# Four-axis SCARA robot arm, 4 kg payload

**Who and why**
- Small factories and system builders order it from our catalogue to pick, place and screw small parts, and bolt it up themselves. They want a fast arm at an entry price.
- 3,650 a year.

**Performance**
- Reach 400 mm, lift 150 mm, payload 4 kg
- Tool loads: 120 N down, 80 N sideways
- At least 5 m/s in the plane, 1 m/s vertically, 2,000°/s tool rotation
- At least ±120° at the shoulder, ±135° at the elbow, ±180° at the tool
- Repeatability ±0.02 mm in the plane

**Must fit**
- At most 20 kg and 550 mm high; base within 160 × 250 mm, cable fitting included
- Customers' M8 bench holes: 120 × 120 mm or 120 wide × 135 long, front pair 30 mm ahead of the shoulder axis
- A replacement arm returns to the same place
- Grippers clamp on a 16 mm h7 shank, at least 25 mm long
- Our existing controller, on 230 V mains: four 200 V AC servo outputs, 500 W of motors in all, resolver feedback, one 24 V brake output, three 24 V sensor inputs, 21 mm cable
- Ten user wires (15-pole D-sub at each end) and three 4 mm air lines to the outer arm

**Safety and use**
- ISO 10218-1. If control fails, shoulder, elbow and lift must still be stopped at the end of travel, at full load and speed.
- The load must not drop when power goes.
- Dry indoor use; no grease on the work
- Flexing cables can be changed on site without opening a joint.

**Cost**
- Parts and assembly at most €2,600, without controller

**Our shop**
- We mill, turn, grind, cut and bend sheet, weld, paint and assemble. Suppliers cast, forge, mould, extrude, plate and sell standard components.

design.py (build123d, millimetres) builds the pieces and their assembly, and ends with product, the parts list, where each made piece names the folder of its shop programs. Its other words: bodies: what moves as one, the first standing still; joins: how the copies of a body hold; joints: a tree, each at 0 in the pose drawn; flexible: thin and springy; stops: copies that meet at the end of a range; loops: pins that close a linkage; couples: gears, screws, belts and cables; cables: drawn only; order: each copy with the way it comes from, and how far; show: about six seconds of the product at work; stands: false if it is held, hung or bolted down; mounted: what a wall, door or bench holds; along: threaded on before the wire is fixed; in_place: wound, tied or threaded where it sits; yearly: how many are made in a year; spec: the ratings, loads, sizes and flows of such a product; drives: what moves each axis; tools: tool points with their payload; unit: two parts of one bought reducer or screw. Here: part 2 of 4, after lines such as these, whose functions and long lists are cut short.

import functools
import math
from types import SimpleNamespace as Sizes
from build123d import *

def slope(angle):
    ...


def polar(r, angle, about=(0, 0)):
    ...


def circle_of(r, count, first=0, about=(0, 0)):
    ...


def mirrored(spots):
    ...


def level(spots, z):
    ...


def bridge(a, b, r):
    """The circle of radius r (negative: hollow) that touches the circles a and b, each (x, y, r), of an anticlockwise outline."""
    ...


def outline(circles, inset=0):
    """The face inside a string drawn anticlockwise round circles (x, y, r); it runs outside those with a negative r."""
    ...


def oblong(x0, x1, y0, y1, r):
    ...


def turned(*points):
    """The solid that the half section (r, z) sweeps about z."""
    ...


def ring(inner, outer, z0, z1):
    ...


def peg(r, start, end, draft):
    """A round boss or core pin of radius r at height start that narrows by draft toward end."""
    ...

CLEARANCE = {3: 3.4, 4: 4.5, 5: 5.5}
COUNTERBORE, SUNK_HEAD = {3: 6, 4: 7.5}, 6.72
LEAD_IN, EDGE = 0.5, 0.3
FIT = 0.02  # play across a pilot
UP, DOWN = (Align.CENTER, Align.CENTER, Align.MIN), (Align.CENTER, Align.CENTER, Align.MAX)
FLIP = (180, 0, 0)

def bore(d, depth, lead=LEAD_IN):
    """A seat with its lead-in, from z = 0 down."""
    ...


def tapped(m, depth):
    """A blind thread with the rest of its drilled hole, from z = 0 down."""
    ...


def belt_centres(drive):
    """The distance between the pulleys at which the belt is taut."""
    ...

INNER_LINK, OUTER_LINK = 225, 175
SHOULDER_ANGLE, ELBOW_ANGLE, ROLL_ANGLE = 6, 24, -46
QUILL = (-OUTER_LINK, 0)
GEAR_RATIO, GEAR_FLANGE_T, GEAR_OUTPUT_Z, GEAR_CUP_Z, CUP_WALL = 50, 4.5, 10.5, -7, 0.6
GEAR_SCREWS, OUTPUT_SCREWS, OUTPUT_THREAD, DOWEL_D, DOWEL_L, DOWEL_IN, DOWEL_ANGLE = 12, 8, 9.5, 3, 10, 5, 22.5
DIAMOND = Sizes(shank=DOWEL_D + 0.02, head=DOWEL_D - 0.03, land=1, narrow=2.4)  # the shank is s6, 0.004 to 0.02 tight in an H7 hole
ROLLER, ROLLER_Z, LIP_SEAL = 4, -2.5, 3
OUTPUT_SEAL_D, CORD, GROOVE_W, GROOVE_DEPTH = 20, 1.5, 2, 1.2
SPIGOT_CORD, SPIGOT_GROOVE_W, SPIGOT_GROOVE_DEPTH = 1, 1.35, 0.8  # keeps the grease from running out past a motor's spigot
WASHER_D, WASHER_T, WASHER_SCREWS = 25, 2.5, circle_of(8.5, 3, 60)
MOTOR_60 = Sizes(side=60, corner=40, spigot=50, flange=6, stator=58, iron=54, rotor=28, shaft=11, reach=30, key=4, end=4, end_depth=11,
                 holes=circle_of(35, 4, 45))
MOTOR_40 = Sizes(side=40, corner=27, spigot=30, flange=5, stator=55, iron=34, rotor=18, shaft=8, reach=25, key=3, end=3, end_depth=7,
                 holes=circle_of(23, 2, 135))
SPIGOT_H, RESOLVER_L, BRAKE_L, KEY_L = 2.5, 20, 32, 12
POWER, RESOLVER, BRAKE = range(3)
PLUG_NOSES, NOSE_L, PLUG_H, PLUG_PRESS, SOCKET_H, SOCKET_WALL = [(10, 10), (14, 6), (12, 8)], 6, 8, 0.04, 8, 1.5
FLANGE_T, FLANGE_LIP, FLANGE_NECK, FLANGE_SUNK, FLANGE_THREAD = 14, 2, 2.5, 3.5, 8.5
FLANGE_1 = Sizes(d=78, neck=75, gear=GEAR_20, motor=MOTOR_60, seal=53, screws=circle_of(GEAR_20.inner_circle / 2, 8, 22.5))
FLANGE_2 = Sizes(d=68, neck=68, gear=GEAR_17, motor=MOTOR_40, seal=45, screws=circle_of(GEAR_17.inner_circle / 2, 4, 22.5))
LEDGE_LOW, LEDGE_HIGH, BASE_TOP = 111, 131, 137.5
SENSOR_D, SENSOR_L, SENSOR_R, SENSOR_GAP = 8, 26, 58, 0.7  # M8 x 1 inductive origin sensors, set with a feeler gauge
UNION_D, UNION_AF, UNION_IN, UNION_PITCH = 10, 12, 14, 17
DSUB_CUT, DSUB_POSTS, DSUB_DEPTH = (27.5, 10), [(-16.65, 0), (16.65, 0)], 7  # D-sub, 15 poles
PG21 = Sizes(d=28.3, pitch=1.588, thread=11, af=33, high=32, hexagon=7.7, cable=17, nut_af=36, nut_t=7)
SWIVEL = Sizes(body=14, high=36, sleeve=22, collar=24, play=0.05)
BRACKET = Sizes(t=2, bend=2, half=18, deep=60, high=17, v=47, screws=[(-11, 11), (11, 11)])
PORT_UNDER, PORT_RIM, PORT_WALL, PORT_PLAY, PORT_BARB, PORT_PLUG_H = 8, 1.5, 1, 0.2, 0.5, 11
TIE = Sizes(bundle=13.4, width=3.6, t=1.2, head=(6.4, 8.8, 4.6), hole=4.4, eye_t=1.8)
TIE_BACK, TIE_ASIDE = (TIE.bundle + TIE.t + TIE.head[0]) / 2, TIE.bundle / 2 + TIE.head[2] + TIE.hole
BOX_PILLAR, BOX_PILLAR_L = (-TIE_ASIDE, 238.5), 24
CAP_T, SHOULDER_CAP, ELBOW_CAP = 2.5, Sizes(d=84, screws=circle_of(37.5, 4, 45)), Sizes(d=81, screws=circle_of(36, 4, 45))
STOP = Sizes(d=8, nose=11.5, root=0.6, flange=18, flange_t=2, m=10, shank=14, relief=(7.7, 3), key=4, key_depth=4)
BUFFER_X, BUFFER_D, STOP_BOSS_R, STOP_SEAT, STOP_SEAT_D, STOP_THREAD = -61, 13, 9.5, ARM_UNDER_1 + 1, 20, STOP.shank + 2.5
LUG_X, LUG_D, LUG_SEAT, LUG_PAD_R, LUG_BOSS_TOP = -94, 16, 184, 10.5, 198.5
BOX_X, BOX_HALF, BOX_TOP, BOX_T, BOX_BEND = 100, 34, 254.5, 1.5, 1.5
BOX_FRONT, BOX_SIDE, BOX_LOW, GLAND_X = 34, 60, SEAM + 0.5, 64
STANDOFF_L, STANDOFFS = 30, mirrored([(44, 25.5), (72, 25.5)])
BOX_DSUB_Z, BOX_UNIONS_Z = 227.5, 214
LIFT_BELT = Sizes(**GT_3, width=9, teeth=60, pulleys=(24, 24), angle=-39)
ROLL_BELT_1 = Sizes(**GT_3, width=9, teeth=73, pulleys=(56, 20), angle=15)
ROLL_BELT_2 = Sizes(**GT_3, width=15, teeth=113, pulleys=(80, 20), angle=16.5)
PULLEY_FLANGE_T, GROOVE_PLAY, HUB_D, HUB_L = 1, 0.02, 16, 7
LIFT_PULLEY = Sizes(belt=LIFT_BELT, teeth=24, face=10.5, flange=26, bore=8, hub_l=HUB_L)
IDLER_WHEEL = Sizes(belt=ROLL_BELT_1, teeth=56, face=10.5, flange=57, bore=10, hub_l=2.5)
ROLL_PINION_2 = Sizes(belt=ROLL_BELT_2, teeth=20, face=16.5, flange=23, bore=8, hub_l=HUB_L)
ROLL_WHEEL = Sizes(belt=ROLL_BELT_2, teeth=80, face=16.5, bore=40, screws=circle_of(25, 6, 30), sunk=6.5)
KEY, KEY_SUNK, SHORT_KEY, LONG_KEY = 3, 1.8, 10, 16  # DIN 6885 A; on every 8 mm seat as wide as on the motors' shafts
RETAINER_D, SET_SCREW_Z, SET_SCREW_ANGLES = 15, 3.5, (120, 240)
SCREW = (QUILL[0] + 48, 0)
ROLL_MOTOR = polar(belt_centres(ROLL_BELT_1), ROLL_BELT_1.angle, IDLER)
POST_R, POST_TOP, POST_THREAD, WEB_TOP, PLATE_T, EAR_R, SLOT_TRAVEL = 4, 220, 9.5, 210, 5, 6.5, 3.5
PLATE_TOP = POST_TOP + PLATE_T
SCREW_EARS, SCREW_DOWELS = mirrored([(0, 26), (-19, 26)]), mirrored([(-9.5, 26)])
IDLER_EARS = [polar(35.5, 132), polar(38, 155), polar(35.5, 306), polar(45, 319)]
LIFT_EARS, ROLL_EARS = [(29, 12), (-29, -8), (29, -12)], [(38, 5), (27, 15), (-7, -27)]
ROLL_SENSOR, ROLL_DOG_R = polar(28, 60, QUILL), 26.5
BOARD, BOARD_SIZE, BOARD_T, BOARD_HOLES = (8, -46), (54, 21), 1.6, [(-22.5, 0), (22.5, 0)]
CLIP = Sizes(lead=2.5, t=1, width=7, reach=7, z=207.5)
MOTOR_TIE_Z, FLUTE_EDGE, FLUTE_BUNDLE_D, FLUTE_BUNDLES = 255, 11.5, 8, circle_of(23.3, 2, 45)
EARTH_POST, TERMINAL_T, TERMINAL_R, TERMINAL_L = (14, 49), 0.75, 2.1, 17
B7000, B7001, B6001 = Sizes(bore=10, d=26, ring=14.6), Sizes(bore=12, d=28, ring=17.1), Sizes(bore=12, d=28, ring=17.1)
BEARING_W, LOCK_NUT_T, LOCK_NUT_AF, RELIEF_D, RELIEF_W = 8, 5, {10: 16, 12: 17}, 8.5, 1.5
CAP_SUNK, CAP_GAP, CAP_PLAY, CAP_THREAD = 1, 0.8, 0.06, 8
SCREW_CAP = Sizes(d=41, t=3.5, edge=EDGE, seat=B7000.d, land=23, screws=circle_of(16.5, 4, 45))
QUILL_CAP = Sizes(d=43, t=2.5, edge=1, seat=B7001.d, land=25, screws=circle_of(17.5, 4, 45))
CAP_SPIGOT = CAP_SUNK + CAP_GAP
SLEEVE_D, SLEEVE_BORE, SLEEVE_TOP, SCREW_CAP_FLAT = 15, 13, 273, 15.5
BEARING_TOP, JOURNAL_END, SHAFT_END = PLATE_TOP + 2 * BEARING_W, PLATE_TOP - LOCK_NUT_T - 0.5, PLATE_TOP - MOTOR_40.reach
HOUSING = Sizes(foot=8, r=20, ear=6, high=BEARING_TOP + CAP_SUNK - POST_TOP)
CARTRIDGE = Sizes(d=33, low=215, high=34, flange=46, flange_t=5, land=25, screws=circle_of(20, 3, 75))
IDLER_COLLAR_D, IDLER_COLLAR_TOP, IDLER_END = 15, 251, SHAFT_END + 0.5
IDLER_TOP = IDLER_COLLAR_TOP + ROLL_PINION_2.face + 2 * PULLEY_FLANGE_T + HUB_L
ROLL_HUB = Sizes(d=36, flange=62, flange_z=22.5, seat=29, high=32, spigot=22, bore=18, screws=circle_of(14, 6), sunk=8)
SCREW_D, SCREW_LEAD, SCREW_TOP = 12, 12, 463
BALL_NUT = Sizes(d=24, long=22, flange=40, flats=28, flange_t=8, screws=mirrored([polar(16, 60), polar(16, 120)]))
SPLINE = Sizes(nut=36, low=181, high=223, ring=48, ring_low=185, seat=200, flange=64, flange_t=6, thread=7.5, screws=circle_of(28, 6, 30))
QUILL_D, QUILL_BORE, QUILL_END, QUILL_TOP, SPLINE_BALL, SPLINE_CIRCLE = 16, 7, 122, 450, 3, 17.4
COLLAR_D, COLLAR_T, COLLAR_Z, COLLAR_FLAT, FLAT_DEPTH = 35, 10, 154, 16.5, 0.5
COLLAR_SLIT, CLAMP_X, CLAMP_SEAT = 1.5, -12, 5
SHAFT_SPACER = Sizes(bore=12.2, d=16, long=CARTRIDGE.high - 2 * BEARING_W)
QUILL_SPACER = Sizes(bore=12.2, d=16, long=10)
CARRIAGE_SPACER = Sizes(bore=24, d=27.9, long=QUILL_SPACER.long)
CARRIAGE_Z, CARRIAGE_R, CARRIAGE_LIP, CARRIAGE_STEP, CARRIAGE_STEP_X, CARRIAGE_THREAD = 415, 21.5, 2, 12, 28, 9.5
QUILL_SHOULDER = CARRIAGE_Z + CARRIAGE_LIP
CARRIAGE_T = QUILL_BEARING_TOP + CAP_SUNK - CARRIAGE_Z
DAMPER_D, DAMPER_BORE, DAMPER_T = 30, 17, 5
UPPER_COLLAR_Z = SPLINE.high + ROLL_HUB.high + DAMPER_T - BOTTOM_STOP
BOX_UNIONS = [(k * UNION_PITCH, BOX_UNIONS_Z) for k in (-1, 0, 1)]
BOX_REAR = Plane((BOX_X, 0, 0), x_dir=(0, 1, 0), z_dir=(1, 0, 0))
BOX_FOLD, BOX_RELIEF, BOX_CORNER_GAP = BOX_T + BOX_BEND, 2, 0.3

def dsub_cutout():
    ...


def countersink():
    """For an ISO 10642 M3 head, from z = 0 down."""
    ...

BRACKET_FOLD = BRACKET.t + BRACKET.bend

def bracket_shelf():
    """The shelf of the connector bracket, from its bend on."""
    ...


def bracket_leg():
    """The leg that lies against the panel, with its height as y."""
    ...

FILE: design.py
def make_connector_bracket():
    with BuildPart() as bracket:
        with BuildSketch(Plane.YZ):
            with Locations((BRACKET_FOLD, BRACKET_FOLD)):
                Circle(BRACKET_FOLD)
                Circle(BRACKET.bend, mode=Mode.SUBTRACT)
                Rectangle(BRACKET_FOLD, BRACKET_FOLD, align=Align.MAX, mode=Mode.INTERSECT)
        extrude(amount=BRACKET.half, both=True)
        extrude(bracket_shelf(), BRACKET.t, dir=(0, 0, 1))
        extrude(Plane.XZ * bracket_leg(), BRACKET.t, dir=(0, 1, 0))
    return bracket.part


def arm_cap_blank(cap):
    with BuildSketch() as blank:
        Circle(cap.d / 2)
        with Locations(*cap.screws):
            Circle(CLEARANCE[3] / 2, mode=Mode.SUBTRACT)
    return blank.face()


def arm_cap(cap):
    with BuildPart() as lid:
        extrude(arm_cap_blank(cap), CAP_T, dir=(0, 0, 1))
        with Locations(*level(cap.screws, CAP_T)):
            add(countersink(), mode=Mode.SUBTRACT)
    return lid.part


def make_shoulder_cap():
    return arm_cap(SHOULDER_CAP)


def make_elbow_cap():
    return arm_cap(ELBOW_CAP)


def box_top():
    """The flat top of the user box, up to its three bends."""
    with BuildSketch() as top:
        with Locations((BOX_FRONT, 0)):
            Rectangle(BOX_SIDE - BOX_RELIEF - BOX_FRONT, 2 * BOX_HALF, align=(Align.MIN, Align.CENTER))
            fillet(top.vertices(), 2)
        with Locations((BOX_FRONT + 5, 0)):
            Rectangle(BOX_X - BOX_FOLD - BOX_FRONT - 5, 2 * (BOX_HALF - BOX_FOLD), align=(Align.MIN, Align.CENTER))
        with Locations(*mirrored([(BOX_SIDE - BOX_RELIEF / 2, BOX_HALF - BOX_FOLD)])):
            Circle(BOX_RELIEF / 2, mode=Mode.SUBTRACT)
        with Locations((GLAND_X, 0)):
            Circle(PG21.d / 2 + 0.15, mode=Mode.SUBTRACT)
        with Locations(*STANDOFFS):
            Circle(CLEARANCE[4] / 2, mode=Mode.SUBTRACT)
    return top.face()


def box_wall(u0, u1, wider):
    """A wall of the user box from u0 to u1 along its bend, with its height as y; under the bend it widens to close the corners."""
    top, (w0, w1) = BOX_TOP - BOX_FOLD, (k * (BOX_BEND - BOX_CORNER_GAP) for k in wider)
    corners = [(u0, top), (u0 - w0, top - 2), (u0 - w0, BOX_LOW), (u1 + w1, BOX_LOW), (u1 + w1, top - 2), (u1, top)]
    return Face(Wire.make_polygon(corners)).clean()


def box_side():
    return box_wall(BOX_SIDE, BOX_X - BOX_FOLD, (0, 1))


def box_rear():
    with BuildSketch() as rear:
        add(box_wall(BOX_FOLD - BOX_HALF, BOX_HALF - BOX_FOLD, (1, 1)))
        with Locations(*BOX_UNIONS):
            Circle(UNION_D / 2 + 0.15, mode=Mode.SUBTRACT)
        with Locations((0, BOX_DSUB_Z)):
            add(dsub_cutout(), mode=Mode.SUBTRACT)
        with Locations(BOX_PILLAR):
            Circle(CLEARANCE[4] / 2, mode=Mode.SUBTRACT)
    return rear.face()


def make_user_box():
    with BuildSketch() as fold:
        Circle(BOX_FOLD)
        Circle(BOX_BEND, mode=Mode.SUBTRACT)
        Rectangle(BOX_FOLD, BOX_FOLD, align=Align.MIN, mode=Mode.INTERSECT)
    with BuildPart() as box:
        extrude(Plane.XY.offset(BOX_TOP) * box_top(), BOX_T, dir=(0, 0, -1))
        extrude(Plane.YZ.offset(BOX_SIDE) * Pos(BOX_HALF - BOX_FOLD, BOX_TOP - BOX_FOLD) * fold.face(), BOX_X - BOX_FOLD - BOX_SIDE, dir=(1, 0, 0))
        extrude(Plane.XZ.offset(-BOX_HALF) * box_side(), BOX_T, dir=(0, -1, 0))
        mirror(about=Plane.XZ)
        extrude(Plane.XZ.offset(BOX_HALF - BOX_FOLD) * Pos(BOX_X - BOX_FOLD, BOX_TOP - BOX_FOLD) * fold.face(), 2 * (BOX_HALF - BOX_FOLD), dir=(0, 1, 0))
        extrude(BOX_REAR * box_rear(), BOX_T, dir=(-1, 0, 0))
    return box.part


# The three drive plates. Each has its axis at the origin; slots let a belt be tensioned
MOTOR_TAPS = [(x, -y) for x, y in MOTOR_40.holes]
MOTOR_PAD, CARTRIDGE_PAD = oblong(-20.5, 20.5, -20.5, 20.5, 5), (0, 0, CARTRIDGE.flange / 2 + 0.5)
ears = lambda spots, r=EAR_R: [(*spot, r) for spot in spots]
hollowed = lambda a, b: [a, bridge(a, b, -15), b]
IDLER_LUGS = ears(IDLER_EARS)
IDLER_PLATE = Sizes(plan=[IDLER_LUGS[0], *hollowed(IDLER_LUGS[1], CARTRIDGE_PAD), IDLER_LUGS[2], *hollowed(IDLER_LUGS[3], CARTRIDGE_PAD)],
                    mouth=CARTRIDGE.d + 0.3, ears=IDLER_EARS, slots=ROLL_BELT_2.angle, taps=[(spot, 3) for spot in CARTRIDGE.screws])
LIFT_PLATE = Sizes(plan=[*ears(LIFT_EARS[:1]), *MOTOR_PAD[:2], *ears(LIFT_EARS[1:2]), *MOTOR_PAD[2:], *ears(LIFT_EARS[2:])],
                   mouth=MOTOR_40.spigot + 0.3, ears=LIFT_EARS, slots=LIFT_BELT.angle, taps=[(spot, 4) for spot in MOTOR_TAPS])
ROLL_PLATE = Sizes(plan=[*ears(ROLL_EARS[:2]), *MOTOR_PAD[1:3], *ears(ROLL_EARS[2:]), (-ROLL_MOTOR[0], -ROLL_MOTOR[1], -FLANGE_2.d / 2 - 2)],
                   mouth=MOTOR_40.spigot + 0.3, ears=ROLL_EARS, slots=ROLL_BELT_1.angle, taps=[(spot, 4) for spot in MOTOR_TAPS])


def plate_blank(plate):
    with BuildSketch() as blank:
        add(outline(plate.plan))
        Circle(plate.mouth / 2, mode=Mode.SUBTRACT)
        with Locations(*plate.ears):
            SlotCenterToCenter(SLOT_TRAVEL, CLEARANCE[4], rotation=plate.slots, mode=Mode.SUBTRACT)
    return blank.face()


def drive_plate(plate):
    with BuildPart() as part:
        extrude(plate_blank(plate), PLATE_T, dir=(0, 0, 1))
        for spot, m in plate.taps:
            with Locations(spot):
                Cylinder(m / 2, PLATE_T, align=UP, mode=Mode.SUBTRACT)
    return part.part


def make_idler_plate():
    return drive_plate(IDLER_PLATE)


def make_lift_motor_plate():
    return drive_plate(LIFT_PLATE)


def make_roll_motor_plate():
    return drive_plate(ROLL_PLATE)


def disc_blank(d, hole, screws=()):
    with BuildSketch() as blank:
        Circle(d / 2)
        Circle(hole / 2, mode=Mode.SUBTRACT)
        if screws:
            with Locations(*screws):
                Circle(CLEARANCE[3] / 2, mode=Mode.SUBTRACT)
    return blank.face()


def disc(blank, thickness):
    with BuildPart() as part:
        extrude(blank, thickness, dir=(0, 0, 1))
    return part.part


def end_washer_blank(motor):
    return disc_blank(WASHER_D, CLEARANCE[motor.end], WASHER_SCREWS)


def make_end_washer():  # holds the shoulder's wave generator on its shaft
    return disc(end_washer_blank(MOTOR_60), WASHER_T)


def make_elbow_end_washer():
    return disc(end_washer_blank(MOTOR_40), WASHER_T)


def pulley_washer_blank():
    return disc_blank(RETAINER_D, CLEARANCE[MOTOR_40.end])


def make_pulley_washer():  # holds a hanging pulley on its shaft
    return disc(pulley_washer_blank(), WASHER_T)


def make_damper():
    return disc(disc_blank(DAMPER_D, DAMPER_BORE), DAMPER_T)


def make_junction_board():
    with BuildPart() as board:
        with BuildSketch():
            RectangleRounded(*BOARD_SIZE, 2)
            with Locations(*BOARD_HOLES):
                Circle(1.6, mode=Mode.SUBTRACT)
        extrude(amount=BOARD_T)
    return board.part


# ================================================================ turned, milled and moulded pieces


def flange_section(f):
    """Half section of a motor flange: the reducer sits on z = 0, inside the lip, and the motor on the other face."""
    r, neck, seat, spigot, floor = f.d / 2, f.neck / 2, (f.gear.body + FIT) / 2, (f.motor.spigot + FIT) / 2, SPIGOT_GROOVE_DEPTH - FLANGE_T
    return [(spigot, -EDGE), (spigot + EDGE, 0), (seat, 0), (seat, FLANGE_LIP - LEAD_IN), (seat + LEAD_IN, FLANGE_LIP), (neck - EDGE, FLANGE_LIP),
            (neck, FLANGE_LIP - EDGE), *[(neck, r - neck - FLANGE_NECK), (r, -FLANGE_NECK)] * (neck < r),
            (r, EDGE - FLANGE_T), (r - EDGE, -FLANGE_T), (spigot + SPIGOT_GROOVE_W, -FLANGE_T), (spigot + SPIGOT_GROOVE_W, floor),
            (spigot + 0.2, floor), (spigot, floor + 0.2)]


def motor_flange(f):
    with BuildPart() as flange:
        add(turned(*flange_section(f)))
        add(ring(*groove_walls(f.seal), -GROOVE_DEPTH, 0), mode=Mode.SUBTRACT)
        with Locations(Pos(0, 0, -FLANGE_T) * Rot(FLIP)):
            with Locations(*((x, -y) for x, y in f.screws)):
                CounterBoreHole(CLEARANCE[3] / 2, COUNTERBORE[3] / 2, FLANGE_SUNK, FLANGE_T)
            with Locations(*((x, -y) for x, y in f.motor.holes)):
                add(tapped(4, FLANGE_THREAD), mode=Mode.SUBTRACT)
    return flange.part


def groove_walls(seal):
    return (seal + CORD - GROOVE_W) / 2, (seal + CORD + GROOVE_W) / 2


def make_shoulder_flange():
    return motor_flange(FLANGE_1)


def make_elbow_flange():
    return motor_flange(FLANGE_2)


def cartridge_section():
    """The outside from the lower end up, and the two seats from their mouths in."""
    c, seat, top, under = CARTRIDGE, B6001.d / 2, CARTRIDGE.high, PLATE_TOP - CARTRIDGE.low
    outside = [(c.d / 2 - LEAD_IN, 0), (c.d / 2, LEAD_IN), (c.d / 2, under), (c.flange / 2 - EDGE, under), (c.flange / 2, under + EDGE),
               (c.flange / 2, under + c.flange_t - EDGE), (c.flange / 2 - EDGE, under + c.flange_t), (c.d / 2, under + c.flange_t), (c.d / 2, top - LEAD_IN),
               (c.d / 2 - LEAD_IN, top)]
    lower_seat = [(seat + LEAD_IN, 0), (seat, LEAD_IN), (seat, BEARING_W), (c.land / 2, BEARING_W)]
    return outside, lower_seat, [(r, top - z) for r, z in lower_seat]


def make_bearing_cartridge():  # two seats 28 H7 for 6001 bearings
    with BuildPart() as cartridge:
        outside, lower_seat, upper_seat = cartridge_section()
        add(turned(*outside, *upper_seat, *lower_seat[::-1]))
        with Locations(*level(CARTRIDGE.screws, PLATE_TOP - CARTRIDGE.low + CARTRIDGE.flange_t)):
            Hole(CLEARANCE[3] / 2, CARTRIDGE.flange_t)
    return cartridge.part


SENSOR_EAR, TOWER = (ROLL_SENSOR[0] - SCREW[0], ROLL_SENSOR[1] - SCREW[1]), (0, 0, HOUSING.r)
HOUSING_EARS = ears(SCREW_EARS, HOUSING.ear)
HOUSING_PLAN = [TOWER, HOUSING_EARS[1], (*SENSOR_EAR, 7.75), (QUILL[0] - SCREW[0], 0, -20), HOUSING_EARS[2], HOUSING_EARS[0]]


def make_screw_housing():  # carries the ball screw; a round and a diamond dowel set it 48 from the quill
    with BuildPart() as housing:
        extrude(outline(HOUSING_PLAN), HOUSING.foot, dir=(0, 0, 1))
        with Locations((0, 0, HOUSING.foot)):
            Cylinder(HOUSING.r, HOUSING.high - HOUSING.foot, rotation=(0, 0, 180), align=UP)
        Hole(SCREW_CAP.land / 2)
        with Locations((0, 0, HOUSING.high)):
            add(bore(B7000.d, 2 * BEARING_W + CAP_SUNK), mode=Mode.SUBTRACT)  # 26 H7 for two 7000 bearings
            with Locations(*SCREW_CAP.screws):
                add(tapped(3, CAP_THREAD), mode=Mode.SUBTRACT)
        for spots, d in ((SCREW_EARS, CLEARANCE[4]), (SCREW_DOWELS, DOWEL_D), ([SENSOR_EAR], SENSOR_D)):
            with Locations(*spots):
                Hole(d / 2)
    return housing.part


def cap_section(cap):
    """The outside of a bearing cap, from the spigot's face on z = 0 to the top of the flange."""
    spigot, r, top = (cap.seat - CAP_PLAY) / 2, cap.d / 2, CAP_SPIGOT + cap.t
    return [(spigot - 0.1, 0), (spigot, 0.1), (spigot, CAP_SPIGOT), (r - EDGE, CAP_SPIGOT), (r, CAP_SPIGOT + EDGE), (r, top - cap.edge), (r - cap.edge, top)]


def bearing_cap(cap, *inside):
    with BuildPart() as lid:
        add(turned((cap.land / 2, 0), *cap_section(cap), *inside))
        with Locations(*cap.screws):
            Hole(CLEARANCE[3] / 2)
    return lid.part


def sleeve_section():
    """The sleeve's outside, from its top down to the cap's flange."""
    r, top = SLEEVE_D / 2, SLEEVE_TOP - BEARING_TOP
    return [(r - EDGE, top), (r, top - EDGE), (r, CAP_SPIGOT + SCREW_CAP.t)]


def make_screw_bearing_cap():
    with BuildPart() as cap:
        add(bearing_cap(SCREW_CAP, *sleeve_section()[::-1], (SLEEVE_BORE / 2, SLEEVE_TOP - BEARING_TOP), (SLEEVE_BORE / 2, CAP_SPIGOT),
                        (SCREW_CAP.land / 2, CAP_SPIGOT)))
        split(bisect_by=Plane.YZ.offset(-SCREW_CAP_FLAT))
    return cap.part


def make_quill_bearing_cap():
    return bearing_cap(QUILL_CAP, (QUILL_CAP.land / 2, CAP_SPIGOT + QUILL_CAP.t))


def spacer(s):
    with BuildPart() as sleeve:
        with BuildSketch():
            Circle(s.d / 2)
            Circle(s.bore / 2, mode=Mode.SUBTRACT)
        extrude(amount=s.long)
    return sleeve.part


def make_shaft_spacer():
    return spacer(SHAFT_SPACER)


def make_quill_spacer():
    return spacer(QUILL_SPACER)


def make_carriage_spacer():
    return spacer(CARRIAGE_SPACER)


# Each key: the shaft's diameter, the height of its middle, and its length
SCREW_KEY = Sizes(d=LIFT_PULLEY.bore, z=JOURNAL_END - 7.5, long=SHORT_KEY)
WHEEL_KEY, PINION_KEY = Sizes(d=IDLER_WHEEL.bore, z=CARTRIDGE.low - 6.5, long=SHORT_KEY), Sizes(d=ROLL_PINION_2.bore, z=IDLER_TOP - 12, long=LONG_KEY)


def keyway(length):
    with BuildPart() as slot:
        with BuildSketch():
            SlotOverall(length, KEY)
        extrude(amount=KEY)
    return slot.part


def make_key(length):
    with BuildPart() as key:
        add(keyway(length))
        chamfer(key.edges().filter_by(Plane.XY), 0.2)
    return key.part


def key_place(key):
    return Pos(key.d / 2 - KEY_SUNK, 0, key.z) * Rot(0, 90, 0)


def idler_section():
    """From the lower end: the wheel's seat, the journal for two 6001 bearings, the collar and the pinion's seat."""
    wheel, journal, collar, pinion = (IDLER_WHEEL.bore - FIT) / 2, B6001.bore / 2, IDLER_COLLAR_D / 2, (ROLL_PINION_2.bore - FIT) / 2
    low, top = CARTRIDGE.low + 0.5, CARTRIDGE.low + CARTRIDGE.high
    return [(wheel - LEAD_IN, IDLER_END), (wheel, IDLER_END + LEAD_IN), (wheel, low), (journal - LEAD_IN, low), (journal, low + LEAD_IN), (journal, top),
            (collar, top), (collar, IDLER_COLLAR_TOP), (pinion, IDLER_COLLAR_TOP), (pinion, IDLER_TOP - LEAD_IN), (pinion - LEAD_IN, IDLER_TOP)]


def make_idler_shaft():  # its end screw clamps wheel, inner rings and spacer against the collar
    with BuildPart() as shaft:
        add(turned((0, IDLER_END), *idler_section(), (0, IDLER_TOP)))
        add([key_place(key) * keyway(key.long) for key in (WHEEL_KEY, PINION_KEY)], mode=Mode.SUBTRACT)
        with Locations((0, 0, IDLER_END)):
            add(tapped(MOTOR_40.end, MOTOR_40.end_depth), rotation=FLIP, mode=Mode.SUBTRACT)
    return shaft.part


def roll_hub_section():
    """The outside, from the spigot that enters the spline nut to the one that centres the wheel."""
    h, lower, upper = ROLL_HUB, (ROLL_HUB.spigot - FIT) / 2, (ROLL_WHEEL.bore - FIT) / 2
    return [(lower - EDGE, -SPIGOT_H), (lower, EDGE - SPIGOT_H), (lower, 0), (h.d / 2 - EDGE, 0), (h.d / 2, EDGE), (h.d / 2, h.flange_z),
            (h.flange / 2 - EDGE, h.flange_z), (h.flange / 2, h.flange_z + EDGE), (h.flange / 2, h.seat - EDGE), (h.flange / 2 - EDGE, h.seat),
            (upper, h.seat), (upper, h.high - LEAD_IN), (upper - LEAD_IN, h.high)]


def make_roll_hub():  # carries the roll wheel on the spline nut
    h = ROLL_HUB
    with BuildPart() as hub:
        add(turned((h.bore / 2, -SPIGOT_H), *roll_hub_section(), (h.bore / 2, h.high)))
        with Locations(*level(h.screws, h.high)):
            CounterBoreHole(CLEARANCE[3] / 2, COUNTERBORE[3] / 2, h.sunk, h.high)
        with Locations(*level([*ROLL_WHEEL.screws, (ROLL_DOG_R, 0)], h.seat)):
            Hole(1.5, h.seat - h.flange_z)
    return hub.part


CARRIAGE_SPAN = SCREW[0] - QUILL[0]
CARRIAGE_PLAN = [(CARRIAGE_SPAN, 0, CARRIAGE_R), (0, 0, CARRIAGE_R)]


def make_carriage():  # ties the top of the quill to the ball nut
    with BuildPart() as carriage:
        extrude(outline(CARRIAGE_PLAN), CARRIAGE_T, dir=(0, 0, 1))
        with Locations((CARRIAGE_STEP_X, 0)):
            Box(CARRIAGE_SPAN, 2 * CARRIAGE_R, CARRIAGE_STEP, align=(Align.MIN, Align.CENTER, Align.MIN), mode=Mode.SUBTRACT)
        Hole(QUILL_CAP.land / 2)
        with Locations((0, 0, CARRIAGE_T)):
            add(bore(B7001.d, CARRIAGE_T - CARRIAGE_LIP), mode=Mode.SUBTRACT)  # 28 H7 for two 7001 bearings
            with Locations(*QUILL_CAP.screws):
                add(tapped(3, CAP_THREAD), mode=Mode.SUBTRACT)
        with Locations(Pos(CARRIAGE_SPAN, 0, CARRIAGE_STEP) * Rot(FLIP)):
            add(bore(BALL_NUT.d + FIT, CARRIAGE_T), mode=Mode.SUBTRACT)
            with Locations(*BALL_NUT.screws):
                add(tapped(4, CARRIAGE_THREAD), mode=Mode.SUBTRACT)
    return carriage.part


def collar_section():
    r, big = QUILL_D / 2, COLLAR_D / 2
    return [(r, LEAD_IN), (r + LEAD_IN, 0), (big - LEAD_IN, 0), (big, LEAD_IN), (big, COLLAR_T - LEAD_IN), (big - LEAD_IN, COLLAR_T),
            (r + LEAD_IN, COLLAR_T), (r, COLLAR_T - LEAD_IN)]


def make_stop_collar():
    with BuildPart() as collar:
        add(turned(*collar_section()))
        split(bisect_by=Plane.XZ.offset(COLLAR_FLAT), keep=Keep.BOTTOM)
        Box(COLLAR_D, COLLAR_SLIT, COLLAR_T, align=(Align.MAX, Align.CENTER, Align.MIN), mode=Mode.SUBTRACT)
        with Locations(Plane.XZ), Locations((0, COLLAR_T / 2)):
            Cylinder(2.5, COLLAR_D, align=UP, mode=Mode.SUBTRACT)  # M5 for the set screw
            with Locations((CLAMP_X, 0)):
                Cylinder(2, COLLAR_D, align=UP, mode=Mode.SUBTRACT)  # M4 for the clamp screw
                Cylinder(CLEARANCE[4] / 2, COLLAR_D, align=DOWN, mode=Mode.SUBTRACT)
                with Locations((0, 0, -CLAMP_SEAT)):
                    Cylinder(COUNTERBORE[4] / 2, COLLAR_D, align=DOWN, mode=Mode.SUBTRACT)
    return collar.part


def stop_pin_section():
    """The nose from its tip, and the M10 shank from its end; each up to the rim of the flange, which seats on z = 0."""
    s, r, tip, (neck, wide) = STOP, STOP.d / 2, STOP.flange_t + STOP.nose, STOP.relief
    nose = [(r - EDGE, tip), (r, tip - EDGE), (r, s.flange_t + s.root), (r + s.root, s.flange_t), (LUG_D / 2, s.flange_t), (s.flange / 2, s.flange_t / 2)]
    shank_ = [(s.m / 2 - 1, -s.shank), (s.m / 2, 1 - s.shank), (s.m / 2, -wide), (neck / 2, -wide), (neck / 2, 0), (s.flange / 2, 0)]
    return nose, shank_


KEY_PILOT_D, KEY_PILOT_L = STOP.key + 0.1, STOP.key_depth + 1


def make_stop_pin():  # not hardened, so that it bends; a hexagon key screws it in
    nose, shank_ = stop_pin_section()
    tip, r = nose[0][1], KEY_PILOT_D / 2
    with BuildPart() as pin:
        add(turned((0, -STOP.shank), *shank_, *nose[::-1], (r, tip), (r, tip - KEY_PILOT_L), (0, tip - KEY_PILOT_L - r / slope(59))))
        add(key_socket(STOP.key, tip, STOP.key_depth), mode=Mode.SUBTRACT)
    return pin.part


def buffer_bore():
    r = STOP.d / 2 + 0.15
    return turned((0, 0), (r + STOP.root, 0), (r, STOP.root), (r - 0.1, STOP.nose), (0, STOP.nose))


def buffer(d):
    with BuildPart() as sleeve:
        add(peg(d / 2, 0, STOP.nose, 1))
        fillet(sleeve.faces().sort_by(Axis.Z)[-1].edges(), 0.6)
        add(buffer_bore(), mode=Mode.SUBTRACT)
    return sleeve.part


def make_stop_buffer():
    return buffer(BUFFER_D)


def make_elbow_buffer():
    return buffer(LUG_D)


# ================================================================ bought: reducers, motors, ball screw and ball spline


def raceway(r, z):
    """The square groove in which crossed rollers run."""
    h = (ROLLER + 0.16) / math.sqrt(2)
    return turned((r - h, z), (r, z - h), (r + h, z), (r, z + h))

def make_rollers(r, z):
    count = 2 * int(math.pi * r / (ROLLER + 1.2))
    with BuildPart() as rollers:
        add(ring(r - 0.3, r + 0.3, z - 0.8, z + 0.8))
        with Locations(*(Rot(0, 0, 360 * k / count) * Pos(r, 0, z) * Rot(0, 45 + 90 * k, 0) for k in range(count))):
            Cylinder(ROLLER / 2, ROLLER - 0.3)
    return rollers.part


def make_gear_housing(g):
    out, low = g.output / 2, g.width - g.depth
    with BuildPart() as housing:
        add(turned((out + 1, low), (g.body / 2 - FIT / 2, low), (g.body / 2 - FIT / 2, 0), (g.flange / 2, 0), (g.flange / 2, GEAR_FLANGE_T),
                   (out + LIP_SEAL, GEAR_FLANGE_T),
                   (out + LIP_SEAL, GEAR_FLANGE_T - LIP_SEAL), (out + 1, GEAR_FLANGE_T - LIP_SEAL)))
        add(raceway(out + 0.5, ROLLER_Z), mode=Mode.SUBTRACT)
        with PolarLocations(g.circle / 2, GEAR_SCREWS):
            Cylinder(CLEARANCE[3] / 2, GEAR_FLANGE_T, align=UP, mode=Mode.SUBTRACT)
    return housing.part


def make_circular_spline(f):
    g, teeth, seat = f.gear, f.gear.pitch / 2 + 0.1, (f.gear.body - FIT) / 2
    with BuildPart() as spline:
        add(turned((teeth, -g.depth), (seat - EDGE, -g.depth), (seat, EDGE - g.depth), (seat, g.width - g.depth), (teeth, g.width - g.depth)))
        with Locations(*level(f.screws, -g.depth)):
            Cylinder(1.5, g.width, align=UP, mode=Mode.SUBTRACT)
    return spline.part


def make_lip_seal(g):
    out, low = g.output / 2, GEAR_FLANGE_T - LIP_SEAL
    return turned((out + LIP_SEAL, low), (out + LIP_SEAL, GEAR_FLANGE_T), (out + 0.6, GEAR_FLANGE_T), (out + 0.02, low + 1), (out + 0.02, low + 0.4),
                  (out + 1.2, GEAR_FLANGE_T - 1), (out + 2, GEAR_FLANGE_T - 1), (out + 2, low))


def make_output_ring(g):
    out = g.output / 2 - FIT / 2
    with BuildPart() as output:
        add(turned((8, GEAR_CUP_Z), (out, GEAR_CUP_Z), (out, GEAR_OUTPUT_Z - EDGE), (out - EDGE, GEAR_OUTPUT_Z), (8, GEAR_OUTPUT_Z)))
        add([raceway(g.output / 2 + 0.5, ROLLER_Z), ring(*groove_walls(OUTPUT_SEAL_D), GEAR_OUTPUT_Z - GROOVE_DEPTH, GEAR_OUTPUT_Z)], mode=Mode.SUBTRACT)
        with Locations((0, 0, GEAR_OUTPUT_Z)):
            with PolarLocations(g.output_circle / 2, OUTPUT_SCREWS):
                Hole(2, OUTPUT_THREAD)
            with Locations(polar(g.output_circle / 2, DOWEL_ANGLE)):
                Hole(DOWEL_D / 2, DOWEL_IN)
    return output.part


def make_flexspline(g):
    r, floor = g.pitch / 2, GEAR_CUP_Z - 1.5
    return turned((r, 0.5 - g.depth), (r, floor + CUP_WALL), (15, floor + CUP_WALL), (15, GEAR_CUP_Z), (6, GEAR_CUP_Z), (6, floor),
                  (r - CUP_WALL, floor), (r - CUP_WALL, 0.5 - g.depth))


def shaft_tip(f):
    """Where the motor's shaft ends, in the reducer's heights."""
    return f.motor.reach - f.gear.depth - FLANGE_T


def make_wave_generator(f):
    g, m, r = f.gear, f.motor, f.gear.pitch / 2 - CUP_WALL - 0.1
    with BuildPart() as generator:
        with BuildSketch(Plane.XY.offset(1 - g.depth)):
            Ellipse(r, r - g.pitch / GEAR_RATIO / 2)
        extrude(amount=g.width - 1)
        add(ring(r - 3.6, r - 1.6, g.width - g.depth - 1, g.width - g.depth), mode=Mode.SUBTRACT)
        with Locations((0, 0, shaft_tip(f))):
            Cylinder(WASHER_D / 2, shaft_tip(f) + g.depth + 4, align=DOWN)
            Hole((m.shaft + FIT) / 2, g.depth)
            Box(m.shaft / 2 + m.key / 2, m.key + FIT, g.depth, align=(Align.MIN, Align.CENTER, Align.MAX), mode=Mode.SUBTRACT)
            with Locations(*WASHER_SCREWS):
                Hole(1.5, 9)
    return generator.part


# A motor's face lies on z = 0, its shaft points up and its sockets look along +x
SERVO_200, SERVO_100, SERVO_LIFT = Sizes(frame=MOTOR_60, brake=0), Sizes(frame=MOTOR_40, brake=0), Sizes(frame=MOTOR_40, brake=BRAKE_L)


def servo_sockets(s):
    """Where the sockets for power, resolver and brake open."""
    end = -s.frame.flange - s.frame.stator
    heights = [end + RESOLVER_L / 2, end - s.brake - RESOLVER_L / 2] + [end - s.brake / 2] * bool(s.brake)
    return [Pos(s.frame.side / 2 + SOCKET_H, 0, z) * Rot(0, 90, 0) for z in heights]


def plug_nose(kind, press=0):
    with BuildPart() as nose:
        Box(*(side + press for side in PLUG_NOSES[kind]), NOSE_L, align=DOWN)
        chamfer(nose.edges().filter_by(Axis.Z).group_by(Axis.X)[-1], 2)  # the key
    return nose.part


def make_plug(kind):
    with BuildPart() as plug:
        Box(*(side + 2 for side in PLUG_NOSES[kind]), PLUG_H, align=UP)
        chamfer(plug.faces().sort_by(Axis.Z)[-1].edges(), 1.5)
        add(plug_nose(kind, PLUG_PRESS))
    return plug.part


def servo_shell(s, z0, z1, kind):
    """A length of a motor's frame with one socket; the corners are fluted for the fixing screws."""
    m = s.frame
    with BuildPart() as shell:
        with BuildSketch(Plane.XY.offset(z0)):
            Rectangle(m.side, m.side)
            Circle(m.corner, mode=Mode.INTERSECT)
            with PolarLocations(math.hypot(*m.holes[0]) + 3, 4, 45):
                Circle(7, mode=Mode.SUBTRACT)
        extrude(amount=z1 - z0)
        with Locations(servo_sockets(s)[kind]):
            Box(*(side + 2 * SOCKET_WALL for side in PLUG_NOSES[kind]), SOCKET_H, align=DOWN)
            add(plug_nose(kind), mode=Mode.SUBTRACT)
    return shell.part


def make_servo_case(s):
    m = s.frame
    with BuildPart() as case:
        with BuildSketch():
            Rectangle(m.side, m.side)
            Circle(m.corner, mode=Mode.INTERSECT)
            with Locations(*m.holes):
                Circle(CLEARANCE[4] / 2, mode=Mode.SUBTRACT)
        extrude(amount=-m.flange)
        Cylinder(m.spigot / 2, SPIGOT_H, align=UP)
        add(servo_shell(s, -m.flange - m.stator, -m.flange, POWER))
        add(turned((0, SPIGOT_H), (m.shaft / 2 + 0.03, SPIGOT_H), (m.shaft / 2 + 0.03, -m.flange - 3), (m.iron / 2, -m.flange - 3),
                   (m.iron / 2, 6 - m.flange - m.stator),
                   (m.shaft / 2 + 0.03, 6 - m.flange - m.stator), (m.shaft / 2 + 0.03, -m.flange - m.stator), (0, -m.flange - m.stator)), mode=Mode.SUBTRACT)
    return case.part


def make_servo_stator(s):
    m = s.frame
    top, low, gap, iron = -m.flange - 4, 7 - m.flange - m.stator, m.rotor / 2 + 0.4, m.iron / 2
    return turned((gap, low + 6), (gap + 1, low + 6), (gap + 1, low), (iron - 2, low), (iron - 2, low + 6), (iron, low + 6),
                  (iron, top - 6), (iron - 2, top - 6), (iron - 2, top), (gap + 1, top), (gap + 1, top - 6), (gap, top - 6))


def make_servo_rotor(s):
    m = s.frame
    end = -m.flange - m.stator
    with BuildPart() as rotor:
        add(turned((0, m.reach), (m.shaft / 2 - EDGE, m.reach), (m.shaft / 2, m.reach - EDGE), (m.shaft / 2, end - s.brake - 14), (0, end - s.brake - 14)))
        add(ring(1, m.shaft / 2 + 1.5, end + 6.05, -m.flange - 3.05))
        add(ring(1, m.rotor / 2, end + 13, -m.flange - 10))
        add(ring(1, 8, end - s.brake - 13, end - s.brake - 6))  # the resolver's rotor
        if s.brake:
            add(ring(1, 14, end - 7, end - 4))
        with BuildSketch(Plane.YZ):
            with Locations((0, m.reach - 1 - KEY_L / 2)):
                SlotOverall(KEY_L, m.key, rotation=90)
        extrude(amount=m.shaft / 2 + 0.4 * m.key)
        with Locations((0, 0, m.reach)):
            Hole(m.end / 2, m.end_depth)
    return rotor.part


def make_servo_resolver(s):
    m = s.frame
    top = -m.flange - m.stator - s.brake
    with BuildPart() as resolver:
        add(servo_shell(s, top - RESOLVER_L, top, RESOLVER))
        add(turned((0, top), (15, top), (15, top - 6), (8.4, top - 6), (8.4, top - 13), (15, top - 13), (15, top - 17), (0, top - 17)), mode=Mode.SUBTRACT)
    return resolver.part


def make_servo_brake(s):
    m = s.frame
    top = -m.flange - m.stator
    with BuildPart() as brake:
        add(servo_shell(s, top - s.brake, top, BRAKE))
        add(turned((0, top), (7, top), (7, top - 3.9), (15, top - 3.9), (15, top - 7.1), (7, top - 7.1), (7, top - s.brake), (0, top - s.brake)),
            mode=Mode.SUBTRACT)
    return brake.part


def make_ball_screw():
    """From its lower end: the pulley's seat, an M10 x 1 thread, a relief and the journal for two 7000 bearings."""
    seat, journal, r, relief = (LIFT_PULLEY.bore - FIT) / 2, B7000.bore / 2, SCREW_D / 2, PLATE_TOP + 0.5
    with BuildPart() as screw:
        add(turned((0, SHAFT_END), (seat - LEAD_IN, SHAFT_END), (seat, SHAFT_END + LEAD_IN), (seat, JOURNAL_END), (journal - 0.7, JOURNAL_END),
                   (journal, JOURNAL_END + 0.7), (journal, relief - RELIEF_W), (RELIEF_D / 2, relief - RELIEF_W), (RELIEF_D / 2, relief), (journal, relief),
                   (journal, BEARING_TOP), (r, BEARING_TOP), (r, SCREW_TOP - 1), (r - 1, SCREW_TOP), (0, SCREW_TOP)))
        add(key_place(SCREW_KEY) * keyway(SCREW_KEY.long), mode=Mode.SUBTRACT)
        with Locations((0, 0, SHAFT_END)):
            Hole(MOTOR_40.end / 2, MOTOR_40.end_depth)
    return screw.part


def make_ball_nut():
    n = BALL_NUT
    with BuildPart() as nut:
        with BuildSketch():
            Circle(n.flange / 2)
            Rectangle(n.flats, n.flange, mode=Mode.INTERSECT)
            with Locations(*n.screws):
                Circle(CLEARANCE[4] / 2, mode=Mode.SUBTRACT)
        extrude(amount=-n.flange_t)
        Cylinder(n.d / 2, n.long, align=UP)
        chamfer(nut.faces().sort_by(Axis.Z)[-1].edges(), LEAD_IN)
        Hole(SCREW_D / 2 + 0.04)
    return nut.part


SPLINE_ROLLERS = (SPLINE.nut / 2 + 0.5, SPLINE.seat - 6)
SPLINE_ROWS = [polar(SPLINE_CIRCLE / 2, a) for a in (0, 180)]


def flat(d, z0, z1):
    """What is ground off the +x side of a shaft for a set screw."""
    return Solid.make_box(d, d, z1 - z0, Plane((d / 2 - FLAT_DEPTH, -d / 2, z0)))


def make_quill():
    r, neck = QUILL_D / 2, B7001.bore / 2
    with BuildPart() as quill:
        add(turned((QUILL_BORE / 2, QUILL_END), (r - LEAD_IN, QUILL_END), (r, QUILL_END + LEAD_IN), (r, QUILL_SHOULDER - LEAD_IN),
                   (r - LEAD_IN, QUILL_SHOULDER), (neck, QUILL_SHOULDER),
                   (neck, QUILL_TOP - 0.7), (neck - 0.7, QUILL_TOP), (QUILL_BORE / 2, QUILL_TOP)))  # tool seat 16 h7
        with Locations(*level(SPLINE_ROWS, COLLAR_Z + COLLAR_T + 2)):
            Cylinder(SPLINE_BALL / 2, QUILL_SHOULDER - COLLAR_Z - COLLAR_T - 2, align=UP, mode=Mode.SUBTRACT)
        for z in (COLLAR_Z, UPPER_COLLAR_Z):
            add(flat(QUILL_D, z + 1, z + COLLAR_T - 1), rotation=(0, 0, -90), mode=Mode.SUBTRACT)
    return quill.part


def make_spline_nut():
    with BuildPart() as nut:
        add(ring(QUILL_D / 2 + 0.04, SPLINE.nut / 2, SPLINE.low, SPLINE.high))
        add(raceway(*SPLINE_ROLLERS), mode=Mode.SUBTRACT)
        with Locations(*level(SPLINE_ROWS, SPLINE.low + 4)):  # the two rows of balls
            Cylinder(SPLINE_BALL / 2 - 0.03, SPLINE.high - SPLINE.low - 8, align=UP)
        with Locations((0, 0, SPLINE.high)):
            add(bore(ROLL_HUB.spigot, SPIGOT_H + 0.5, EDGE), mode=Mode.SUBTRACT)
            with Locations(*ROLL_HUB.screws):
                Hole(1.5, 8)
    return nut.part


def make_spline_ring():
    s, seat = SPLINE, (SPLINE.ring - FIT) / 2
    with BuildPart() as support:
        add(turned((s.nut / 2 + 0.05, s.ring_low), (seat - LEAD_IN, s.ring_low), (seat, s.ring_low + LEAD_IN), (seat, s.seat), (s.flange / 2, s.seat),
                   (s.flange / 2, s.seat + s.flange_t), (s.nut / 2 + 0.05, s.seat + s.flange_t)))
        add([raceway(*SPLINE_ROLLERS), ring(s.nut / 2, s.nut / 2 + 1, SPLINE_ROLLERS[1] - 4, SPLINE_ROLLERS[1] + 4)], mode=Mode.SUBTRACT)
        with Locations(*level(s.screws, s.seat)):
            Cylinder(CLEARANCE[4] / 2, s.flange_t, align=UP, mode=Mode.SUBTRACT)
    return support.part


# ================================================================ bought: belts and pulleys


def belt_runs(drive):
    """The pitch radii, the lean of the free runs and their length."""
    r1, r2 = (n * drive.pitch / math.tau for n in drive.pulleys)
    lean = math.asin((r1 - r2) / belt_centres(drive))
    return r1, r2, lean, belt_centres(drive) * math.cos(lean)


def meshing(drive, groove):
    """With a groove of the first pulley at that angle: how far along the belt a tooth lies, and the angle of a groove of the second."""
    r1, r2, lean, run = belt_runs(drive)
    first = r1 * (math.pi / 2 - lean - math.radians(groove - drive.angle)) % drive.pitch
    return first, (drive.angle + math.degrees(math.pi / 2 - lean - (first - run) / r2)) % (360 / drive.pulleys[1])


def make_belt(drive, groove):
    r1, r2, lean, run = belt_runs(drive)
    c, wrap = belt_centres(drive), r2 * (math.pi - 2 * lean)

    def at(s, h):
        s %= drive.teeth * drive.pitch
        if s < run:
            return (r1 + h) * math.sin(lean) + s * math.cos(lean), (r1 + h) * math.cos(lean) - s * math.sin(lean)
        if s < run + wrap:
            return polar(r2 + h, math.degrees(math.pi / 2 - lean - (s - run) / r2), (c, 0))
        if s < 2 * run + wrap:
            x, y = at(2 * run + wrap - s, h)
            return x, -y
        return polar(r1 + h, math.degrees(lean - math.pi / 2 - (s - 2 * run - wrap) / r1))

    tooth = [(-u, depth) for u, depth in drive.tooth[::-1]] + list(drive.tooth)
    with BuildPart() as belt:
        with BuildSketch():
            add(outline([(c, 0, r2 + drive.back), (0, 0, r1 + drive.back)]))
            Polygon(*[at(meshing(drive, groove)[0] + k * drive.pitch + u, -drive.land - depth) for k in range(drive.teeth)
                      for u, depth in tooth][::-1], align=None, mode=Mode.SUBTRACT)
        extrude(amount=drive.width / 2, both=True)
    return belt.part


def pulley_middle(p):
    """From the end of a pulley's hub to the middle of its belt."""
    return p.hub_l + PULLEY_FLANGE_T * bool(p.flange) + p.face / 2


def grooved(p):
    """A pulley's section. Its grooves have the form of the belt's teeth, and one lies on +x."""
    r = p.teeth * p.belt.pitch / math.tau
    flank = [(u + GROOVE_PLAY, p.belt.land + depth + GROOVE_PLAY) for u, depth in p.belt.tooth]
    flank += [(flank[-1][0], 0)]
    with BuildSketch() as section:
        Circle(r - p.belt.land)
        with PolarLocations(0, p.teeth):
            Polygon(*(polar(r - depth, math.degrees(side * u / r)) for side in (1, -1) for u, depth in flank[::-side]), align=None, mode=Mode.SUBTRACT)
    return section.face()


def make_pulley(p):
    with BuildPart() as pulley:
        extrude(Plane.XY.offset(-pulley_middle(p)) * grooved(p), p.face / 2, both=True)
        if p.flange:
            with Locations(*((0, 0, side * (p.face + PULLEY_FLANGE_T) / 2 - pulley_middle(p)) for side in (-1, 1))):
                Cylinder(p.flange / 2, PULLEY_FLANGE_T)
        Cylinder(HUB_D / 2, p.hub_l, align=DOWN)
        Hole(p.bore / 2)
        chamfer(pulley.edges().filter_by(lambda e: e.geom_type == GeomType.CIRCLE and e.radius == p.bore / 2), EDGE)
        Box(p.bore / 2 + KEY - KEY_SUNK + 0.2, KEY, 2 * pulley_middle(p), align=(Align.MIN, Align.CENTER, Align.MAX), mode=Mode.SUBTRACT)
        for angle in set_screw_angles(p):
            add(Solid.make_cylinder(2, HUB_D / 2, Plane((0, 0, -SET_SCREW_Z), z_dir=(*polar(1, angle), 0))), mode=Mode.SUBTRACT)
    return pulley.part


def set_screw_angles(p):
    """A long hub has two set screws, which take the play out of its bore."""
    return SET_SCREW_ANGLES if p.hub_l == HUB_L else ()


def make_roll_wheel():
    w = ROLL_WHEEL
    with BuildPart() as wheel:
        extrude(grooved(w), w.face, dir=(0, 0, 1))
        Hole(w.bore / 2)
        with Locations(*level(w.screws, w.face)):
            CounterBoreHole(CLEARANCE[3] / 2, COUNTERBORE[3] / 2, w.sunk, w.face)
    return wheel.part


# ================================================================ bought: fittings and fasteners


def hexagon(af, z0, z1):
    r, edge = 0.58 * af, 0.046 * af
    with BuildPart() as prism:
        add(turned((0, z0), (af / 2, z0), (r, z0 + edge), (r, z1 - edge), (af / 2, z1), (0, z1)))
        with BuildSketch(Plane.XY.offset(z0)):
            RegularPolygon(af / 2 + 0.001, 6, major_radius=False)
        extrude(amount=z1 - z0, mode=Mode.INTERSECT)
    return prism.part


def shank(m, length):
    return turned((0, 0), (m / 2, 0), (m / 2, 0.12 * m - length), (0.38 * m, -length), (0, -length))


def key_socket(af, top, depth):
    return Solid.extrude(Face(Wire.make_polygon(level(circle_of(af / math.sqrt(3), 6), top))), (0, 0, -depth))


@functools.cache
def make_cap_screw(m, length):
    head, key = {3: (5.5, 2.5), 4: (7, 3)}[m]
    with BuildPart() as screw:
        add([shank(m, length), turned((0, 0), (head / 2, 0), (head / 2, 0.9 * m), (head / 2 - 0.09 * m, m), (0, m))])
        add(key_socket(key, m, 0.55 * m), mode=Mode.SUBTRACT)
    return screw.part


@functools.cache
def make_button_screw(m, length):
    head, high, key = 1.9 * m, 0.55 * m, {3: 2, 4: 2.5}[m]
    with BuildPart() as screw:
        add([shank(m, length), turned((0, 0), (head / 2, 0), (head / 2, 0.15 * high), (0.45 * head, 0.4 * high), (0.34 * head, 0.78 * high),
                                      (0.21 * head, high), (0, high))])
        add(key_socket(key, high, 0.65 * high), mode=Mode.SUBTRACT)
    return screw.part


def make_sunk_screw(length):
    with BuildPart() as screw:
        add([shank(3, length), peg(SUNK_HEAD / 2, 0, 1.5 - SUNK_HEAD / 2, 45)])
        add(key_socket(2, 0, 1.3), mode=Mode.SUBTRACT)
    return screw.part


def make_set_screw(m, length):
    with BuildPart() as screw:
        add(shank(m, length))
        add(key_socket(m / 2, 0, 0.4 * length), mode=Mode.SUBTRACT)
    return screw.part


def make_nut(m, af, high):
    with BuildPart() as nut:
        add(hexagon(af, 0, high))
        Hole(m / 2)
    return nut.part


def make_lock_nut(m):
    """Its boss, on z = 0, bears on a bearing's inner ring only."""
    with BuildPart() as nut:
        add(hexagon(LOCK_NUT_AF[m], 0.8, LOCK_NUT_T))
        Cylinder(m / 2 + 1.7, 0.8, align=UP)
        Hole(m / 2)
    return nut.part


def make_standoff(m, af, length, stud):
    with BuildPart() as standoff:
        add([hexagon(af, 0, length), shank(m, stud)])
        with Locations((0, 0, length)):
            Hole(m / 2, min(8, length - 1))
    return standoff.part


def make_pillar(length):
    """With an M4 thread right through."""
    return make_nut(4, 7, length)


def make_dowel(d, length):
    r = d / 2
    return turned((0, 0), (r - EDGE, 0), (r, EDGE), (r, length - EDGE), (r - EDGE, length), (0, length))


def make_diamond_pin():
    """The round shank stands on z = 0; the lands of the head look along y."""
    shank_r, head_r = DIAMOND.shank / 2, DIAMOND.head / 2
    with BuildPart() as pin:
        add(turned((0, 0), (shank_r - EDGE, 0), (shank_r, EDGE), (shank_r, DOWEL_IN), (head_r, DOWEL_IN), (head_r, DOWEL_L - LEAD_IN),
                   (head_r - EDGE, DOWEL_L), (0, DOWEL_L)))
        with BuildSketch(Plane.XY.offset(DOWEL_IN)):
            Circle(DOWEL_D)
            tip = math.sqrt(head_r ** 2 - (DIAMOND.land / 2) ** 2) / (1 - DIAMOND.land / DIAMOND.narrow)
            Polygon((DIAMOND.narrow / 2, 0), (0, tip), (-DIAMOND.narrow / 2, 0), (0, -tip), align=None, mode=Mode.SUBTRACT)
        extrude(amount=DOWEL_L - DOWEL_IN, mode=Mode.SUBTRACT)
    return pin.part


def make_washer(d, thickness):
    return ring(2.15, d / 2, 0, thickness)


def make_o_ring(d, cord=CORD):
    return Solid.make_torus((d + cord) / 2, cord / 2)


def ball_track(r):
    """Upward along the inner ring's outside."""
    return [(r, 0), (r, BEARING_W / 2 - 1.5), (r - 0.7, BEARING_W / 2), (r, BEARING_W / 2 + 1.5), (r, BEARING_W)]


def make_inner_ring(bearing):
    r = bearing.bore / 2
    return turned((r, EDGE), (r + EDGE, 0), *ball_track(bearing.ring / 2), (r + EDGE, BEARING_W), (r, BEARING_W - EDGE))


def make_outer_ring(bearing):
    r = bearing.d / 2
    return turned((r - EDGE, 0), (r, EDGE), (r, BEARING_W - EDGE), (r - EDGE, BEARING_W), *ball_track(bearing.ring / 2 + 0.02)[::-1])


def make_gland(g):
    """Body, sealing ring and dome nut; the wall's outer face lies on z = 0."""
    r, mouth = g.d / 2, g.cable / 2 + 0.7
    with BuildPart() as gland:
        add([turned((0, -g.thread), (r - 0.7, -g.thread), (r, 0.7 - g.thread), (r, 0), (g.af / 2, 0), (g.af / 2, 1), (r, 1), (r, g.high / 2),
                    (0, g.high / 2)),
             hexagon(g.af, 1, g.hexagon), hexagon(g.af, g.hexagon + 2, 0.64 * g.high)])
        with BuildSketch(Plane.XZ):
            with BuildLine():
                Polyline((mouth + 0.5, g.high), (0, g.high), (0, g.high / 2), (0.48 * g.af, g.high / 2), (0.48 * g.af, 0.7 * g.high))
                RadiusArc((0.48 * g.af, 0.7 * g.high), (mouth + 0.5, g.high), -0.42 * g.af)
            make_face()
        revolve(axis=Axis.Z)
        Hole(g.cable / 2 + 0.1)
    return gland.part


def swivel_sleeve(play=0):
    """The turning part's outside within the body, from its lower end up."""
    s, low = SWIVEL, 2 - play
    r, collar = s.sleeve / 2 + play, s.collar / 2 + play
    return [(r, low), (r, s.body / 2 - play), (collar, s.body / 2 - play), (collar, s.body / 2 + 2 + play), (r, s.body / 2 + 2 + play), (r, s.body)]


def make_swivel_body():
    """The wall's outer face lies on z = 0."""
    g, r = PG21, PG21.d / 2
    with BuildPart() as body:
        add([turned((0, -g.thread), (r - 0.7, -g.thread), (r, 0.7 - g.thread), (r, 0), (g.af / 2, 0), (g.af / 2, 1), (r, 1), (r, SWIVEL.body),
                    (0, SWIVEL.body)), hexagon(g.af, 1, g.hexagon)])
        add(turned((0, 2 - SWIVEL.play), *swivel_sleeve(SWIVEL.play), (0, SWIVEL.body)), mode=Mode.SUBTRACT)
        Hole(g.cable / 2 + 0.1)
    return body.part


def make_swivel_sleeve():
    """Its dome nut grips the conduit."""
    g, nut = PG21, SWIVEL.body + 0.5
    with BuildPart() as sleeve:
        add([turned((0, 2), *swivel_sleeve(), (SWIVEL.sleeve / 2, nut), (0.48 * g.af, nut), (0.48 * g.af, SWIVEL.high), (0, SWIVEL.high))])
        fillet(sleeve.faces().sort_by(Axis.Z)[-1].edges(), 6)
        add(hexagon(g.af, nut + 2, nut + 12))
        Hole(g.cable / 2 + 0.1)
    return sleeve.part


def make_union():
    """A bulkhead union for 4 mm tube; the wall's outer face lies on z = 0."""
    with BuildPart() as union:
        add([hexagon(UNION_AF, 0, 4), turned((0, -UNION_IN), (4.5, -UNION_IN), (4.5, 1 - UNION_IN), (3.2, 1 - UNION_IN), (3.2, 2.5 - UNION_IN),
                                             (UNION_D / 2, 2.5 - UNION_IN), (UNION_D / 2, 6.5),
                                             (3.2, 6.5), (3.2, 8), (4.5, 8), (4.5, 9), (0, 9))])
        Hole(2.05)
    return union.part


def make_dsub():
    """A 15-pole socket; its flange lies against the wall's inner face, on z = 0."""
    shell = [(10.2, 1.8, 2.1), (-10.2, 1.8, 2.1), (-9.4, -1.8, 2.1), (9.4, -1.8, 2.1)]
    with BuildPart() as socket:
        extrude(outline(oblong(-19.6, 19.6, -6.25, 6.25, 1)), 1, dir=(0, 0, -1))
        extrude(outline(shell), 6, dir=(0, 0, 1))
        extrude(outline(shell, -0.8), DSUB_DEPTH, dir=(0, 0, -1))
        with Locations(*DSUB_POSTS):
            Cylinder(2.7, 5, align=DOWN)
            Hole(1.5)
        with Locations(*((2.74 * (k - 3.5 + row / 2), 1.42 - 2.84 * row, 6) for row in (0, 1) for k in range(8 - row))):
            Hole(0.55, 4)
    return socket.part


def make_sensor():
    """The sensing face lies on z = 0."""
    r = SENSOR_D / 2
    return turned((0, 0), (r - 0.6, 0), (r - 0.6, -0.8), (r, -1.2), (r, 0.5 - SENSOR_L), (r - 0.5, -SENSOR_L), (0, -SENSOR_L))


def make_cable_tie():
    """The harness runs along y; the back of the screw eye looks toward -x."""
    r, (long, _, high) = TIE.bundle / 2, TIE.head
    with BuildPart() as tie:
        with Locations((-r - TIE.t / 2, 0, -r - high / 2)):
            Box(*TIE.head)
            fillet(tie.edges().filter_by(Axis.Z), long / 5)
            fillet(tie.faces().sort_by(Axis.Z)[0].edges(), TIE.t / 3)
            Box(2 * TIE.t, TIE.width + 0.6, high, mode=Mode.SUBTRACT)  # the slot for the tail
            Box(TIE.t, TIE.width, high)  # the tail, cut flush
        with BuildSketch(Plane.XZ):
            Circle(r + TIE.t)
            Rectangle(r + TIE.t, r + TIE.t, align=Align.MAX)
            Circle(r, mode=Mode.SUBTRACT)
            Rectangle(r, r, align=Align.MAX, mode=Mode.SUBTRACT)
        extrude(amount=TIE.width / 2, both=True)
        with BuildSketch(Plane((-TIE_BACK, 0, -TIE_ASIDE), (0, 1, 0), (1, 0, 0))):
            Circle(TIE.hole)
            Rectangle(1.4 * TIE.hole, TIE.hole + 1, align=(Align.CENTER, Align.MIN))
            Circle(TIE.hole / 2, mode=Mode.SUBTRACT)
        extrude(amount=TIE.eye_t)
    return tie.part


def make_lead_clip():
    """A P-clip; its screw stands at the origin, and the lead runs along y."""
    c, r = CLIP, CLIP.lead / 2 + CLIP.t
    with BuildPart() as clip:
        with BuildSketch():
            Circle(c.width / 2)
            Rectangle(c.reach, c.width, align=(Align.MIN, Align.CENTER))
            Circle(CLEARANCE[3] / 2, mode=Mode.SUBTRACT)
        extrude(amount=2 * c.t)
        with Locations(Pos(c.reach, 0, r) * Rot(90, 0, 0)):
            Cylinder(r, c.width)
            Cylinder(c.lead / 2, c.width, mode=Mode.SUBTRACT)
    return clip.part


def make_motor_tie():
    """A cable tie, pulled tight round a 40 mm motor and the leads in two of its flutes."""
    r = MOTOR_40.side / 2 - 1
    half = [(*FLUTE_BUNDLES[0], FLUTE_BUNDLE_D / 2), (-FLUTE_EDGE, r, 1), (-r, FLUTE_EDGE, 1)]
    band = [*half, *((-x, -y, size) for x, y, size in half)]
    with BuildPart() as tie:
        with BuildSketch():
            add(outline(band, -TIE.t))
            add(outline(band), mode=Mode.SUBTRACT)
        extrude(amount=TIE.width / 2, both=True)
        with Locations((MOTOR_40.side / 2 + TIE.t / 2, 0)):  # the head
            Box(TIE.head[2], TIE.head[0], TIE.head[0], align=(Align.MIN, Align.CENTER, Align.CENTER))
    return tie.part


def port_nose(port, press=0):
    with BuildPart() as nose:
        Box(*(side - 2 * PORT_WALL + press for side in port.size), NOSE_L, align=DOWN)
        chamfer(nose.edges().filter_by(Axis.Z).group_by(Axis.X)[-1], 2)  # the key
    return nose.part


def make_receptacle(port):
    """Its rim lies on the bracket, on z = 0; a sprung barb at each end catches under the sheet."""
    end, catch = port.size[0] / 2, -BRACKET.t - 0.05
    with BuildPart() as receptacle:
        with BuildSketch(Plane.XZ):
            Polygon((0, catch), (0, catch - 5), (end, catch - 5), (end + PORT_BARB, catch), align=None)
            mirror(about=Plane.YZ)
        extrude(amount=2, both=True)
        Box(*port.size, BRACKET.t + PORT_UNDER, align=DOWN)
        Box(port.size[0] + 2 * PORT_RIM, port.size[1], PORT_RIM, align=UP)
        with Locations((0, 0, PORT_RIM)):
            add(port_nose(port), mode=Mode.SUBTRACT)
    return receptacle.part


def make_harness_plug(port):
    with BuildPart() as plug:
        Box(*port.size, PORT_PLUG_H, align=UP)
        chamfer(plug.faces().sort_by(Axis.Z)[-1].edges(), 1)
        add(port_nose(port, PLUG_PRESS))
    return plug.part


def make_ring_terminal():
    with BuildPart() as terminal:
        with BuildSketch():
            Circle(4)
            Rectangle(8, 2.8, align=(Align.MIN, Align.CENTER))
            Circle(2.15, mode=Mode.SUBTRACT)
        extrude(amount=TERMINAL_T)
        with BuildSketch(Plane.YZ.offset(7)):
            with Locations((0, TERMINAL_R + 0.1)):
                Circle(TERMINAL_R)
        extrude(amount=TERMINAL_L - 7)
    return terminal.part


# ================================================================ where the pieces stand


def up(z):
    return Pos(0, 0, z)


def spin(angle):
    return Rot(0, 0, angle)


def each(place, spots, z=0):
    return [place * Pos(x, y, z) for x, y in spots]


OVER = Rot(FLIP)
INNER = spin(SHOULDER_ANGLE)
OUTER = INNER * Pos(-INNER_LINK, 0) * spin(ELBOW_ANGLE)
ROLLED = OUTER * Pos(*QUILL) * spin(ROLL_ANGLE)
GEAR_1, OUTPUT_1 = up(BASE_TOP), INNER * up(BASE_TOP)
